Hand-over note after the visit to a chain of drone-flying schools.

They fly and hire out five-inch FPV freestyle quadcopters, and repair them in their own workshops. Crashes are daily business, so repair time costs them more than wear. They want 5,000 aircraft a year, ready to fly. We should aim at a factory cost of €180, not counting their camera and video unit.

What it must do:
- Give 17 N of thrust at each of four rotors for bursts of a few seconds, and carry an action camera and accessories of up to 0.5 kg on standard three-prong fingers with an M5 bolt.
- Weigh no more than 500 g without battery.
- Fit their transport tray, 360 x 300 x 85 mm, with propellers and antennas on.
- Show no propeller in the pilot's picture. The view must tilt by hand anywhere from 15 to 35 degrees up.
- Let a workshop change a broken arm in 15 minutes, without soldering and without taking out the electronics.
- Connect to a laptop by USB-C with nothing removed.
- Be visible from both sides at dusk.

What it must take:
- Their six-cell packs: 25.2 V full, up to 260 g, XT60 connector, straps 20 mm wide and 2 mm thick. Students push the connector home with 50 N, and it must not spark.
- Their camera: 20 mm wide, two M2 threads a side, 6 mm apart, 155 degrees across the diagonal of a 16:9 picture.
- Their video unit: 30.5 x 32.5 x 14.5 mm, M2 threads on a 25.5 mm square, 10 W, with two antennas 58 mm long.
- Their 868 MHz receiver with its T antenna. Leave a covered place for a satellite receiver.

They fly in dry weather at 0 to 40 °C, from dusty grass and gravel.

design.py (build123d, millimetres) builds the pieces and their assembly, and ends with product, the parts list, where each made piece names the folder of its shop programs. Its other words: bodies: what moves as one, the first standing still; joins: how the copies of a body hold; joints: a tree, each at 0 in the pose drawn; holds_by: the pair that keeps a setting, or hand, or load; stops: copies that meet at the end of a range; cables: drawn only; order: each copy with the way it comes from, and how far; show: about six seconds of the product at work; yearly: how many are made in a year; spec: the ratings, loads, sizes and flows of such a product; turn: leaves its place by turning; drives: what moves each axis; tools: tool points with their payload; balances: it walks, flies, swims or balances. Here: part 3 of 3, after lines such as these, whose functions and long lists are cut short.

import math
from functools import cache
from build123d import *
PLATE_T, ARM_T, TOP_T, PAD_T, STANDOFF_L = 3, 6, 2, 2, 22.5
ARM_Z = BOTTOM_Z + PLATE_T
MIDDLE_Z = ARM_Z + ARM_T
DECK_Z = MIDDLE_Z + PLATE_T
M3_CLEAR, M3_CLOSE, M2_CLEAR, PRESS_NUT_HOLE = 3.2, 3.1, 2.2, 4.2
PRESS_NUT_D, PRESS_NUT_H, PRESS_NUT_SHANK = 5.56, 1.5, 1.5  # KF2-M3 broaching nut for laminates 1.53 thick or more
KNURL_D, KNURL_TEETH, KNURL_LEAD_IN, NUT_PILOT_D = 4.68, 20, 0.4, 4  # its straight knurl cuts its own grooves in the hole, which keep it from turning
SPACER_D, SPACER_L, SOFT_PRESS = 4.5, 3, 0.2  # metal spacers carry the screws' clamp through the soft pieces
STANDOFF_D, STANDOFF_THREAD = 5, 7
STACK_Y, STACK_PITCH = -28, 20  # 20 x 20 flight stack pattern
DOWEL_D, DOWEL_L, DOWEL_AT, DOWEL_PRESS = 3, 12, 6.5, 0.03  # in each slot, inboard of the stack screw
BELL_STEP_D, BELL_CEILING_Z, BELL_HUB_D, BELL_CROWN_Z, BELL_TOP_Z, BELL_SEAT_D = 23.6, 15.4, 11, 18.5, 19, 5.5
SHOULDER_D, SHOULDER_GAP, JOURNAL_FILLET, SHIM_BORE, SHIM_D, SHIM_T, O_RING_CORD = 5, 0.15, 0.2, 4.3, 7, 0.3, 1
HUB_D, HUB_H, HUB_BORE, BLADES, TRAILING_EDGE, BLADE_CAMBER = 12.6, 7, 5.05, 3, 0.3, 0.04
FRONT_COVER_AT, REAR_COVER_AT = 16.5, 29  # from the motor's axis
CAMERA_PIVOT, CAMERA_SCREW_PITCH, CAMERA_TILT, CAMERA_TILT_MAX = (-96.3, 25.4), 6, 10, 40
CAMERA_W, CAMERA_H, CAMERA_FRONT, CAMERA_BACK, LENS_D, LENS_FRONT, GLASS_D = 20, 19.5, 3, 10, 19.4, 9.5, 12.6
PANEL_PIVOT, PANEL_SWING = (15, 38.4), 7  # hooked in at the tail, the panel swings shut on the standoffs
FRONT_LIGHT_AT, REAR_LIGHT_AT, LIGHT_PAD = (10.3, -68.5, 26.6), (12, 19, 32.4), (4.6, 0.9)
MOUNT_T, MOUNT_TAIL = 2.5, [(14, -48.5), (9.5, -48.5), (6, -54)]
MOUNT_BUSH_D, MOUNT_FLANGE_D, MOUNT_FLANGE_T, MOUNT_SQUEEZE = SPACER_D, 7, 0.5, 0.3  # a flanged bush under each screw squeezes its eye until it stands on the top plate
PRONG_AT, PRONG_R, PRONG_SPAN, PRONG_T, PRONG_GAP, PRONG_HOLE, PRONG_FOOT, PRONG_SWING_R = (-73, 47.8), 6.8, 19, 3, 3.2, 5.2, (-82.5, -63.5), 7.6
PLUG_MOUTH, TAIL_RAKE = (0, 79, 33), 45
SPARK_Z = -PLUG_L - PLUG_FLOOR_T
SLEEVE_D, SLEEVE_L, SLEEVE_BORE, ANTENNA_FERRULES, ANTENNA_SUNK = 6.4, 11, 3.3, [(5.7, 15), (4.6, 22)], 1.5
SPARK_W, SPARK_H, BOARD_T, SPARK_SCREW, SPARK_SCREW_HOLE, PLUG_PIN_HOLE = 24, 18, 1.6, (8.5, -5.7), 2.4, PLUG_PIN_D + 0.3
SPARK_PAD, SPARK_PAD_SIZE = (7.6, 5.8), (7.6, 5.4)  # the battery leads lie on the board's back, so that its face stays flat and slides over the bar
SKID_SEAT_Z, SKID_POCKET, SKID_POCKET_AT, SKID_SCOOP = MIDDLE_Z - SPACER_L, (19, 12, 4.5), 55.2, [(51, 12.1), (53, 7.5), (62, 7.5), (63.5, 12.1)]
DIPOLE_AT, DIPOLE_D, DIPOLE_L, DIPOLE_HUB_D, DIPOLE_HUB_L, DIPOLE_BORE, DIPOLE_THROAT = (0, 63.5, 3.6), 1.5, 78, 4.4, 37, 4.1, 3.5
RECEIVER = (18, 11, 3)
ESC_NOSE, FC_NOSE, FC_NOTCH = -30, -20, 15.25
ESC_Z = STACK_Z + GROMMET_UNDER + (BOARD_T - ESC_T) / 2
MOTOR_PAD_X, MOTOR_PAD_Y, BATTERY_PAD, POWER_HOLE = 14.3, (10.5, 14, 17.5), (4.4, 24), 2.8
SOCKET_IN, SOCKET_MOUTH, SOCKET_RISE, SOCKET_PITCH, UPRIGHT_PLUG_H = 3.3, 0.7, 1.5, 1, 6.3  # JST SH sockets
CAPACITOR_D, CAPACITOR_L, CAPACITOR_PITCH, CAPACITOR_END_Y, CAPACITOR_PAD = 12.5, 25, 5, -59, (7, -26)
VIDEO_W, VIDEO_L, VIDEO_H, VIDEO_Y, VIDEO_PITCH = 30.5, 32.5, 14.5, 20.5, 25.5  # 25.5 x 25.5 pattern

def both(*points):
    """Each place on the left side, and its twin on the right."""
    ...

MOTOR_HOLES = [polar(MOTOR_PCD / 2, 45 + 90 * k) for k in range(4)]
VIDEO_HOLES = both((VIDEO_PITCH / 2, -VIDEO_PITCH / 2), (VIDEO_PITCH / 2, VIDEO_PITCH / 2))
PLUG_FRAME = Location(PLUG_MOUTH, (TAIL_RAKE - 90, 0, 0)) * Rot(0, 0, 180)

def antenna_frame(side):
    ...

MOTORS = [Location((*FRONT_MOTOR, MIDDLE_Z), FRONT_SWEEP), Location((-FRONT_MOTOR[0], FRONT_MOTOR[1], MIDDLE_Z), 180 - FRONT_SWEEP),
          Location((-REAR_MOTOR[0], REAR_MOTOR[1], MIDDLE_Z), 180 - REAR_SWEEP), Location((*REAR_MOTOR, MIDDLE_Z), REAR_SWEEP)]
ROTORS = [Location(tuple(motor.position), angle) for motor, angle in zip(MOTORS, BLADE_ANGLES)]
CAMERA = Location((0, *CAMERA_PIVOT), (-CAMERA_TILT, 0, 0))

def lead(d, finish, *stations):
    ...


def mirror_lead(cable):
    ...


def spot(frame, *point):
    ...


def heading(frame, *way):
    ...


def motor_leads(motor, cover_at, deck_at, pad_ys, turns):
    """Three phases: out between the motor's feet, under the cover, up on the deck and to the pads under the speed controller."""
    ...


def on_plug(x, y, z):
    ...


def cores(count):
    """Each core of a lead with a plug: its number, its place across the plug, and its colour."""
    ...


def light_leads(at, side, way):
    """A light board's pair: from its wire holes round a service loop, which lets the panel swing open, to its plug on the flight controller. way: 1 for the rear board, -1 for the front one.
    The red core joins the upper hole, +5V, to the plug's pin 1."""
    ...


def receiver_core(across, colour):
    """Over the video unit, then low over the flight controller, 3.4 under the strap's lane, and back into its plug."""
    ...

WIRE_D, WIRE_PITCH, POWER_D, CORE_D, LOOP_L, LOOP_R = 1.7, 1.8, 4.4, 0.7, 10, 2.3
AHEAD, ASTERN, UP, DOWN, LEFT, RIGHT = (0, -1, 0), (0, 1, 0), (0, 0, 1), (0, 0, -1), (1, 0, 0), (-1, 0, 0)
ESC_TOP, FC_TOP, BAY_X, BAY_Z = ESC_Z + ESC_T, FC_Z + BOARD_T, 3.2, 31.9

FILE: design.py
BETWEEN_Z, PLUG_TOP, RECEIVER_TOP = (ESC_TOP + FC_TOP) / 2 + SOCKET_RISE, FC_TOP + UPRIGHT_PLUG_H, MIDDLE_Z - SKID_POCKET[2] + RECEIVER[2]
VIDEO_FRONT, VIDEO_BACK, VIDEO_TOP = VIDEO_Y - VIDEO_L / 2, VIDEO_Y + VIDEO_L / 2, DECK_Z + VIDEO_H
BEHIND_SPARK = SPARK_Z - BOARD_T - POWER_D / 2
POWER_LEAD = lead(POWER_D, "red silicone", ((BATTERY_PAD[0], STACK_Y + BATTERY_PAD[1], ESC_TOP), UP), ((BAY_X, VIDEO_FRONT + 0.5, BAY_Z), ASTERN), ((BAY_X, 40.5, BAY_Z), ASTERN),
                  (on_plug(5.3, 14.5, BEHIND_SPARK), (0.25, 1, -1)), (on_plug(*SPARK_PAD, BEHIND_SPARK), (0, 1, -1)))
CAPACITOR_LEAD = lead(1.2, "red silicone", ((CAPACITOR_PITCH / 2, CAPACITOR_END_Y, ARM_Z + CAPACITOR_D / 2), (0.4, 1, 0.4)), ((CAPACITOR_PAD[0], STACK_Y + CAPACITOR_PAD[1], ESC_Z), UP))
LEFT_LEADS = [
    *motor_leads(MOTORS[0], FRONT_COVER_AT, 72.5, [STACK_Y - y for y in MOTOR_PAD_Y[::-1]], (-15, -25, -38)),
    *motor_leads(MOTORS[3], REAR_COVER_AT, 87, [STACK_Y + y for y in MOTOR_PAD_Y], (0, -5, -12)),
    lead(1.1, "black plastic", (spot(antenna_frame(1), 0, 0, -ANTENNA_SUNK), heading(antenna_frame(1), 0, 0, -1)), (on_plug(6.4, 7.6, -15), heading(PLUG_FRAME, -0.15, 1, -0.6)),
         ((9.6, 54, 28.5), (0, -1, -0.1)), ((4.8, 45, 26), AHEAD), ((4.8, VIDEO_BACK, 26), AHEAD))]
ESC_MOUTH, FC_MOUTH = STACK_Y + ESC_NOSE + SOCKET_MOUTH, STACK_Y + FC_NOSE + SOCKET_MOUTH
CABLES = [
    *LEFT_LEADS, *map(mirror_lead, LEFT_LEADS), *(cable for plus in (POWER_LEAD, CAPACITOR_LEAD) for cable in (plus, {**mirror_lead(plus), "finish": "black silicone"})),
    *(lead(CORE_D, colour, ((x, ESC_MOUTH, ESC_TOP + SOCKET_RISE), AHEAD), ((x, ESC_MOUTH - 2, ESC_TOP + SOCKET_RISE), AHEAD), ((x, ESC_MOUTH - 4.8, BETWEEN_Z), UP),
           ((x, ESC_MOUTH - 2, FC_TOP + SOCKET_RISE), ASTERN), ((x, FC_MOUTH, FC_TOP + SOCKET_RISE), ASTERN)) for _, x, colour in cores(8)),
    *(lead(CORE_D, colour, ((-x, STACK_Y + FC_NOTCH - SOCKET_MOUTH, FC_TOP + SOCKET_RISE), ASTERN), ((-x, STACK_Y + FC_NOTCH + 1.3, FC_TOP + SOCKET_RISE), ASTERN),
           *(((0.4 - 0.8 * (k // 3), y, 27.4 + 0.8 * (k % 3)), ASTERN) for y in (-5, -1.5)), ((-x, VIDEO_FRONT, FC_TOP + SOCKET_RISE - 1), ASTERN)) for k, x, colour in cores(6)),
    lead(1.8, "black plastic", (spot(CAMERA, 0, CAMERA_BACK, 4.5), heading(CAMERA, 0, 1, 0), "camera"), ((2, -74, 23.5), ASTERN), ((2, -59, 32.5), ASTERN), ((2, -14, 32.5), ASTERN),
         ((0, 0, 32.5), ASTERN), ((0, VIDEO_FRONT + 4.5, VIDEO_TOP), (0, 1, -1.5))),  # camera
    *(core for side in (1, -1) for at, way in ((FRONT_LIGHT_AT, -1), (REAR_LIGHT_AT, 1)) for core in light_leads(at, side, way)),
    *(receiver_core(x, colour) for _, x, colour in cores(4)),
    lead(1.1, "black plastic", ((*DIPOLE_AT[:2], DIPOLE_AT[2] + DIPOLE_HUB_D / 2), UP), ((*DIPOLE_AT[:2], 11), UP), ((0, DIPOLE_AT[1] - 3.6, 14.6), AHEAD),
         ((0, DIPOLE_AT[1] - 7.2, RECEIVER_TOP), DOWN))]


# ================================================================ product
def copies(name, *numbers):
    return [f"{name}-{n}" for n in numbers]


def every(name, count):
    return copies(name, *range(1, count + 1))


def put(names, way=UP, travel=30):
    return {"put": [names] if isinstance(names, str) else names, "from": list(way), "travel": travel}


def made(folder, material, finish):
    return {"folder": folder, "material": material, "finish": finish}


def tapped(d, pitch, start, end, male=False):
    return {"male": male, "d": d, "pitch": pitch, "from": list(start), "to": list(end)}


ROTOR_NAMES = ["front left rotor", "front right rotor", "rear right rotor", "rear left rotor"]
SPINS = [1, -1, 1, -1]
FULL_THRUST, PLUG_PUSH = 17, 50  # newtons: a rotor at 30,000 rpm, and a hand on the battery plug
PROPELLERS = ["Propeller CCW-1", "Propeller CW-1", "Propeller CCW-2", "Propeller CW-2"]
GUARDS = ["Motor guard CCW-1", "Motor guard CW-1", "Motor guard CCW-2", "Motor guard CW-2"]
ARMS = ["Front arm-1", "Front arm-2", "Rear arm-2", "Rear arm-1"]
BLACK, PINK, ANODISED = "#262626 plastic", "#f0508c plastic", "#38383a anodised aluminium"
CARBON_SHEET = "3K twill T700 carbon laminate"  # the sheet that is ordered for plates and arms
CARBON = ("phenolic laminate", "#2b2b2d plastic")
CAGE_SIDES = ["Left cage side-1", "Right cage side-1"]
# The screws that are set with thread locker, and what each goes into
LOCKED = {"Shaft screw": every("Shaft", 4), "Motor screw": [base for base in every("Motor base", 4) for _ in MOTOR_HOLES], "Sink screw": 4 * ["Video unit-1"],
          "Stack screw": every("Press nut", 4), "Root screw": copies("Press nut", 5, 6, 7, 8), "Arm screw": every("Standoff", 4), "Skid screw": copies("Standoff", 5, 6),
          "Mount screw": every("Standoff", 2), "Top screw": copies("Standoff", 3, 4, 5, 6), "Cage top screw": CAGE_SIDES, "Cage foot screw": CAGE_SIDES, "Chin screw": 2 * ["Chin standoff-1"]}
STATOR = "wound stator 2207, 12 teeth, 1750 rpm/V, 25.2 V 40 A brushless motor"
CAMERA_UNIT = "FPV camera 4K 155 degrees, 20 mm"


def guard_spacers(n):
    return copies("Guard spacer", *range(4 * n - 3, 4 * n + 1))


def motor_steps(n):
    lower, upper = ([f"Bearing outer ring-{k}", f"Bearing inner ring-{k}"] for k in (2 * n - 1, 2 * n))
    return [{"group": f"bell {n}", "steps": [{"put": [f"Bell-{n}"]}, put(f"Shaft-{n}", DOWN), put(f"Flux ring-{n}", DOWN), put(f"Magnet set-{n}", DOWN),
                                             {"put": [f"Balancing putty-{n}"], "in_place": "poured"}, put(f"O-ring-{n}", DOWN)]},  # each bell is spun, and balanced to G6.3
            {"group": f"motor {n}", "steps": [{"put": [f"Motor base-{n}"]}, put(lower, DOWN), put(upper), put([f"Stator core-{n}", f"Winding-{n}"]), put(f"Thrust shim-{n}"), put(f"@bell {n}"),
                                              put(f"Shaft washer-{n}", DOWN), put(f"Shaft screw-{n}", DOWN)]}]


def motor_joins(n):
    return [[f"Shaft-{n}", f"Bell-{n}", "press"], [f"Flux ring-{n}", f"Bell-{n}", "glue"], [f"Magnet set-{n}", f"Flux ring-{n}", "glue"], [f"Stator core-{n}", f"Motor base-{n}", "glue"],
            [f"Balancing putty-{n}", f"Magnet set-{n}", "glue"], [GUARDS[n - 1], ARMS[n - 1], "press"], *([spacer, GUARDS[n - 1], "press"] for spacer in guard_spacers(n)),
            *([f"Bearing outer ring-{k}", f"Motor base-{n}", "press"] for k in (2 * n - 1, 2 * n))]  # a light press with retaining compound


def panel_steps(side, inward, boards):
    return {"group": f"{side} panel", "steps": [{"put": [f"{side} panel-1"]}, put([f"{side} {place} light guide-1" for place in ("front", "middle", "rear")], inward), put(copies("Light board", *boards), inward)]}


product = {
    "name": "5-inch FPV freestyle quadcopter",
    "yearly": 5000,
    "pieces": {
        "Bottom plate": made("bottom_plate", *CARBON),
        "Middle plate": made("middle_plate", *CARBON),
        "Top plate": made("top_plate", *CARBON),
        "Front arm": made("front_arm", *CARBON),
        "Rear arm": made("rear_arm", *CARBON),
        "Battery pad": made("battery_pad", "rubber EPDM", "#333333 rubber"),
        "Insulating film": made("insulating_film", "PET", "black plastic"),
        "Standoff": {**made("standoff", "aluminium 6061-T6", ANODISED), "threads": [tapped(3, 0.5, (0, 0, z), (0, 0, z + way * STANDOFF_THREAD)) for z, way in ((0, 1), (STANDOFF_L, -1))]},
        "Chin standoff": made("chin_standoff", "aluminium 6061-T6", ANODISED),
        "Chin bumper": made("chin_bumper", "TPU", "#38383a plastic"),
        "Left cage side": made("left_cage_side", "aluminium 7075-T6", ANODISED),
        "Right cage side": made("right_cage_side", "aluminium 7075-T6", ANODISED),
        "Camera cushion": made("camera_cushion", "silicone", "black rubber"),
        "Camera mount": made("camera_mount", "TPU", BLACK),
        "Left panel": made("left_panel", "PA6", BLACK),
        "Right panel": made("right_panel", "PA6", BLACK),
        **{f"{side} {place} light guide": made(f"{side.lower()}_{place}_guide", "TPU", PINK) for side in ("Left", "Right") for place in ("front", "middle", "rear")},  # translucent
        "Heat sink": made("heat_sink", "aluminium 6061-T6", ANODISED),
        "Tail mount": made("tail_mount", "PA6", BLACK),  # rigid, since it carries the battery plug
        "Tail skid": made("tail_skid", "TPU", BLACK),
        "Motor guard CCW": made("guard_ccw", "TPU", PINK),
        "Motor guard CW": made("guard_cw", "TPU", PINK),
        "Wire cover": made("wire_cover", "PC", "#303033 plastic"),
        "Motor base": made("motor_base", "aluminium 7075-T6", "#262628 anodised aluminium"),
        "Bell": made("bell", "aluminium 7075-T6", ANODISED),
        "Shaft": made("shaft", "alloy steel 42CrMo4", "nickel"),
        "Flux ring": made("flux_ring", "mild steel S235", "nickel"),
        "Propeller CCW": made("propeller_ccw", "PC", "#8c8c90 plastic"),  # translucent grey
        "Propeller CW": made("propeller_cw", "PC", "#8c8c90 plastic"),  # translucent grey
        "Speed controller": made("speed_controller", "FR4", "black plastic"),
        "Flight controller": made("flight_controller", "FR4", "black plastic"),
        "Light board": made("light_board", "FR4", "black plastic"),
        "Anti-spark board": made("anti_spark_board", "FR4", "black plastic"),
        "Stator core": {"bought": STATOR, "material": "electrical steel M270-35A", "finish": "#55595c paint", "grams": 7},
        "Winding": {"bought": STATOR, "material": "copper", "finish": "copper", "grams": 6},
        "Magnet set": {"bought": "rotor magnet set for brushless motor 2207, 14 curved N52H magnets in a retainer", "material": "steel", "finish": "nickel", "grams": 2.7},
        "Bearing outer ring": {"bought": "BEARING 684"},
        "Bearing inner ring": {"bought": "BEARING 684"},
        "O-ring": {"bought": f"ORING {SHOULDER_D}x{O_RING_CORD}"},
        "Thrust shim": {"bought": f"stainless shim washer {SHIM_BORE} x {SHIM_D} x {SHIM_T}", "material": "stainless spring steel 301", "finish": "steel"},
        "Shaft washer": {"bought": "brass shim washer 2.6 x 5.5 x 0.5", "material": "brass C260", "finish": "brass"},
        "Shaft screw": {"bought": "ISO7380 M2.5x4"},
        "Propeller nut": {"bought": "flanged nylon-insert nut M5, aluminium", "material": "aluminium 7075-T6", "finish": "#4a4a4c anodised aluminium", "threads": [tapped(5, 0.8, (0, 0, 0), (0, 0, 7.5))]},
        "Balancing putty": {"bought": "two-part epoxy balancing putty", "material": "resin", "finish": "#3a6fd0 plastic"},
        "Dowel": {"bought": f"ISO2338 {DOWEL_D}x{DOWEL_L}"},
        **{name: {"bought": f"aluminium spacer {M3_CLEAR} x {SPACER_D} x {SPACER_L}", "material": "aluminium 6061-T6", "finish": ANODISED} for name in ("Guard spacer", "Skid spacer")},
        "Mount spacer": {"bought": f"flanged aluminium spacer {M3_CLOSE} x {MOUNT_BUSH_D} x {MOUNT_T}, flange {MOUNT_FLANGE_D} x {MOUNT_FLANGE_T}", "material": "aluminium 6061-T6", "finish": "#262628 anodised aluminium"},
        "Press nut": {"bought": f"knurled broaching nut KF2-M3 for laminates, knurl {KNURL_D}, body {PRESS_NUT_D} x {PRESS_NUT_H}", "material": "steel", "finish": "zinc steel",
                      "threads": [tapped(3, 0.5, (0, 0, PRESS_NUT_H), (0, 0, -PRESS_NUT_SHANK))]},
        "Root washer": {"bought": "ISO7089 M3"},
        "Stack nut": {"bought": "ISO10511 M3"},
        **{name: {"bought": f"ISO7380 M3x{length}", "material": "steel", "finish": "nickel"} for name, length in (
            ("Stack screw", 30), ("Root screw", 12), ("Arm screw", 18), ("Top screw", 8), ("Mount screw", 10), ("Cage top screw", 8), ("Cage foot screw", 8), ("Chin screw", 10), ("Skid screw", 10), ("Motor screw", 12))},
        "Camera screw": {"bought": "button head socket screw M2 x 8 with nylon patch", "material": "steel", "finish": "nickel", "threads": [tapped(2, 0.4, (0, 0, 0), (0, 0, -8), True)]},
        "Sink screw": {"bought": "ISO4762 M2x8"},
        "Board screw": {"bought": "TAPPING 2.2x6.5"},
        "Grommet": {"bought": "silicone damping grommet M3 for a 4 mm hole", "material": "silicone", "finish": "#d8402a rubber"},
        "Camera": {"bought": CAMERA_UNIT, "material": "ABS", "finish": "#1e1e1e plastic", "grams": 7.3,
                   "threads": [tapped(2, 0.4, (x, y, z), (math.copysign(CAMERA_W / 2 - 5, x), y, z)) for x, y, z in both((CAMERA_W / 2, 0, 0), (CAMERA_W / 2, 0, -CAMERA_SCREW_PITCH))]},
        "Lens": {"bought": CAMERA_UNIT, "material": "glass", "finish": "#101014 plastic", "grams": 1},
        "Video unit": {"bought": "digital video transmitter 5.8 GHz, 7.4 to 26.4 V 10 W, 25.5 mm pattern", "material": "aluminium A380", "finish": "#8a8c8e paint", "grams": 28,
                       "threads": [tapped(2, 0.4, (x, y, 0), (x, y, 4)) for x, y in VIDEO_HOLES]},
        "Gap pad": {"bought": "thermal gap pad 1 mm, 6 W/mK", "material": "silicone", "finish": "#7f93a8 rubber"},
        "Video antenna": {"bought": "5.8 GHz circularly polarised antenna with coaxial lead", "material": "ABS", "finish": "#2e2e2e plastic", "grams": 3},
        "Receiver": {"bought": "radio receiver 868 MHz, 5 V 0.1 A, sleeved", "material": "PVC", "finish": "black plastic", "grams": 1.5},
        "Receiver antenna": {"bought": "868 MHz T antenna with coaxial lead", "material": "TPE", "finish": "black rubber", "grams": 2},
        "Battery plug": {"bought": "XT60 male plug for circuit boards, 60 A", "material": "PA6", "finish": "#e8cf7a plastic", "grams": 3.6},
        "USB socket": {"bought": "USB Type-C receptacle, 16 pins", "material": "stainless steel 304", "finish": "nickel", "grams": 0.8},
        "Capacitor": {"bought": "low-ESR electrolytic capacitor 1000 uF 50 V, 12.5 x 25", "material": "aluminium 3003-H14", "finish": "black plastic", "grams": 4.5}},
    "bodies": {
        "frame": ["Bottom plate-1"],
        "camera": ["Camera-1", "Lens-1", *every("Camera cushion", 2), *every("Camera screw", 4)],
        **{name: [*(f"{piece}-{n}" for piece in ("Bell", "Shaft", "Flux ring", "Magnet set", "Balancing putty", "O-ring", "Thrust shim", "Shaft washer", "Shaft screw", "Propeller nut")),
                  *copies("Bearing inner ring", 2 * n - 1, 2 * n), PROPELLERS[n - 1]] for n, name in enumerate(ROTOR_NAMES, 1)}},
    "joins": [
        *(join for n in range(1, 5) for join in motor_joins(n)),
        *([f"{screw}-{n}", thread, "glue"] for screw, threads in LOCKED.items() for n, thread in enumerate(threads, 1)),  # thread locker, which a key undoes
        *([nut, "Middle plate-1", "press"] for nut in every("Press nut", 8)),  # broached in between flat anvils, until the body seats
        *([pin, "Bottom plate-1", "press"] for pin in every("Dowel", 4)),
        *([spacer, "Tail skid-1", "press"] for spacer in every("Skid spacer", 2)),
        *([spacer, "Camera mount-1", "press"] for spacer in every("Mount spacer", 4)),
        *([f"{side} {place} light guide-1", f"{side} panel-1", "press"] for side in ("Left", "Right") for place in ("front", "middle", "rear")),
        *([board, f"{guide} light guide-1", "press"] for board, guide in zip(every("Light board", 4), ("Left front", "Left rear", "Right front", "Right rear"))),
        *([f"{side} panel-1", post, "snap"] for side, posts in (("Left", (1, 3)), ("Right", (2, 4))) for post in copies("Standoff", *posts)),
        *([antenna, "Tail mount-1", "press"] for antenna in every("Video antenna", 2)),
        *([cover, arm, "glue"] for cover, arm in zip(every("Wire cover", 4), ARMS)),  # double-sided acrylic tape, 9 x 49
        ["Battery pad-1", "Top plate-1", "glue"], ["Insulating film-1", "Middle plate-1", "glue"], ["Capacitor-1", "Bottom plate-1", "glue"], ["Receiver-1", "Tail skid-1", "glue"],  # adhesive backing and foam tape
        ["Chin bumper-1", "Chin standoff-1", "press"], ["Receiver antenna-1", "Tail skid-1", "snap"],
        ["USB socket-1", "Flight controller-1", "solder"], ["Battery plug-1", "Anti-spark board-1", "solder"]],
    "joints": [
        *({"name": name, "type": "hinge", "on": "frame", "moves": name, "at": list(rotor.position), "axis": [0, 0, 1]} for name, rotor in zip(ROTOR_NAMES, ROTORS)),
        {"name": "camera tilt", "type": "hinge", "on": "frame", "moves": "camera", "at": [0, *CAMERA_PIVOT], "axis": [-1, 0, 0], "range": [0, CAMERA_TILT_MAX - CAMERA_TILT],
         "holds_by": ["Camera cushion-1", "Left cage side-1"]}],  # both cushions, and the four screws once tightened
    "stops": [{"joint": "camera tilt", "at": at, "between": ["Camera screw-2", "Left cage side-1"]} for at in (0, CAMERA_TILT_MAX - CAMERA_TILT)],
    "drives": [{"joint": name, "by": [f"Stator core-{n}", f"Magnet set-{n}"], "rated": 0.15, "peak": 0.22, "speed": 180000, "brake": False} for n, name in enumerate(ROTOR_NAMES, 1)],
    "tools": [{"on": "Camera mount-1", "at": [0, *PRONG_AT], "payload_kg": 0.5}],  # action camera and all else that it carries
    "balances": True,
    "cables": CABLES,
    "order": [
        *(step for n in range(1, 5) for step in motor_steps(n)),
        {"group": "deck", "steps": [{"put": ["Middle plate-1"]}, put(every("Press nut", 8)), put("Insulating film-1"), put("Video unit-1"), put("Gap pad-1", DOWN), put("Heat sink-1", DOWN), put(every("Sink screw", 4), DOWN)]},
        {"group": "skid", "steps": [{"put": ["Tail skid-1"]}, put(every("Skid spacer", 2)), put("Receiver-1"), put("Receiver antenna-1", DOWN)]},
        {"group": "camera mount", "steps": [{"put": ["Camera mount-1"]}, put(every("Mount spacer", 4))]},
        *({"group": f"guard {n}", "steps": [{"put": [guard]}, put(guard_spacers(n))]} for n, guard in enumerate(GUARDS, 1)),
        {"group": "speed controller", "steps": [{"put": ["Speed controller-1"]}, put(copies("Grommet", 1, 2, 3, 4), DOWN)]},
        {"group": "flight controller", "steps": [{"put": ["Flight controller-1"]}, put("USB socket-1"), put(copies("Grommet", 5, 6, 7, 8), DOWN)]},
        {"group": "chin", "steps": [{"put": ["Chin standoff-1"]}, put("Chin bumper-1", LEFT)]},
        {"group": "cage", "steps": [{"put": ["Camera-1", "Lens-1"]}, put("Camera cushion-1", LEFT), put("Camera cushion-2", RIGHT), put("Left cage side-1", LEFT), put(copies("Camera screw", 1, 2), LEFT),
                                    put("@chin", RIGHT), put("Chin screw-1", LEFT), put("Right cage side-1", RIGHT), put(copies("Camera screw", 3, 4), RIGHT), put("Chin screw-2", RIGHT)]},
        {"group": "plug", "steps": [{"put": ["Anti-spark board-1"]}, put("Battery plug-1", heading(PLUG_FRAME, 0, 0, 1))]},  # pins and leads are soldered in a preheated jig, which keeps the floor's thickness between plug and board
        {"group": "tail", "steps": [{"put": ["Tail mount-1"]}, *(put(f"Video antenna-{n}", heading(antenna_frame(side), 0, 0, 1)) for n, side in ((1, 1), (2, -1))),
                                    put("@plug", heading(PLUG_FRAME, 0, -1, 0)), put(every("Board screw", 2), heading(PLUG_FRAME, 0, 0, -1))]},
        panel_steps("Left", RIGHT, (1, 2)), panel_steps("Right", LEFT, (3, 4)),
        {"put": ["Bottom plate-1"]}, put(every("Dowel", 4)), *map(put, ARMS), put("@deck"), put(every("Root washer", 4), DOWN), put(every("Root screw", 4), DOWN), put(every("Stack screw", 4), DOWN, 35),
        put(every("Standoff", 4)), put(every("Arm screw", 4), DOWN), put("@skid", DOWN), put(copies("Standoff", 5, 6)), put(every("Skid screw", 2), DOWN),
        *(put(f"@guard {n}", DOWN) for n in range(1, 5)), *(put(f"@motor {n}") for n in range(1, 5)), put(every("Motor screw", 16), DOWN),
        put(every("Wire cover", 4)), put("Capacitor-1"), put("@speed controller"),  # the motor leads go through their covers before they are soldered
        put("@flight controller"), put(every("Stack nut", 4)),  # each locknut is run down until 1.1 of its screw stands out, which squeezes the grommets by a twentieth
        put("@tail", travel=40), put("@cage", AHEAD, 40), put(every("Cage foot screw", 2), DOWN),
        *({"put": [f"@{name} panel"], "turn": {"at": [side * PANEL_PIVOT[0], PANEL_PIVOT[1], 0], "axis": list(UP), "angle": side * PANEL_SWING}, "path": [[side * 0.4, -1.2, 0], [side * 2, 0, 0], [0, 0, 60]]}
          for name, side in (("Left", 1), ("Right", -1))),  # their lights are plugged in while the top is open
        put("Top plate-1"), put(every("Top screw", 4)), put("@camera mount"), put(every("Mount screw", 2) + every("Cage top screw", 2)), put("Battery pad-1"),
        put(PROPELLERS), put(every("Propeller nut", 4))],
    "show": [{"move": {"camera tilt": 25}, "seconds": 1}, {"light": True, "seconds": 0.5},
             {"move": {name: 360 * spin for name, spin in zip(ROTOR_NAMES, SPINS)}, "seconds": 1.2},
             {"move": {name: 2880 * spin for name, spin in zip(ROTOR_NAMES, SPINS)}, "seconds": 3, "steady": True},
             {"move": {"camera tilt": 0}, "seconds": 0.8}],
    "spec": {"grams": 436, "volts": 25.2, "loads": [
        *({"on": PROPELLERS[k], "newtons": FULL_THRUST, "way": list(UP), "at": list(spot(ROTORS[k], 0, 0, BELL_TOP_Z + HUB_H))} for k in (0, 3)),  # the right side is the same
        {"on": "Battery plug-1", "newtons": PLUG_PUSH, "way": list(heading(PLUG_FRAME, 0, 0, -1)), "at": list(PLUG_MOUTH)}]}}
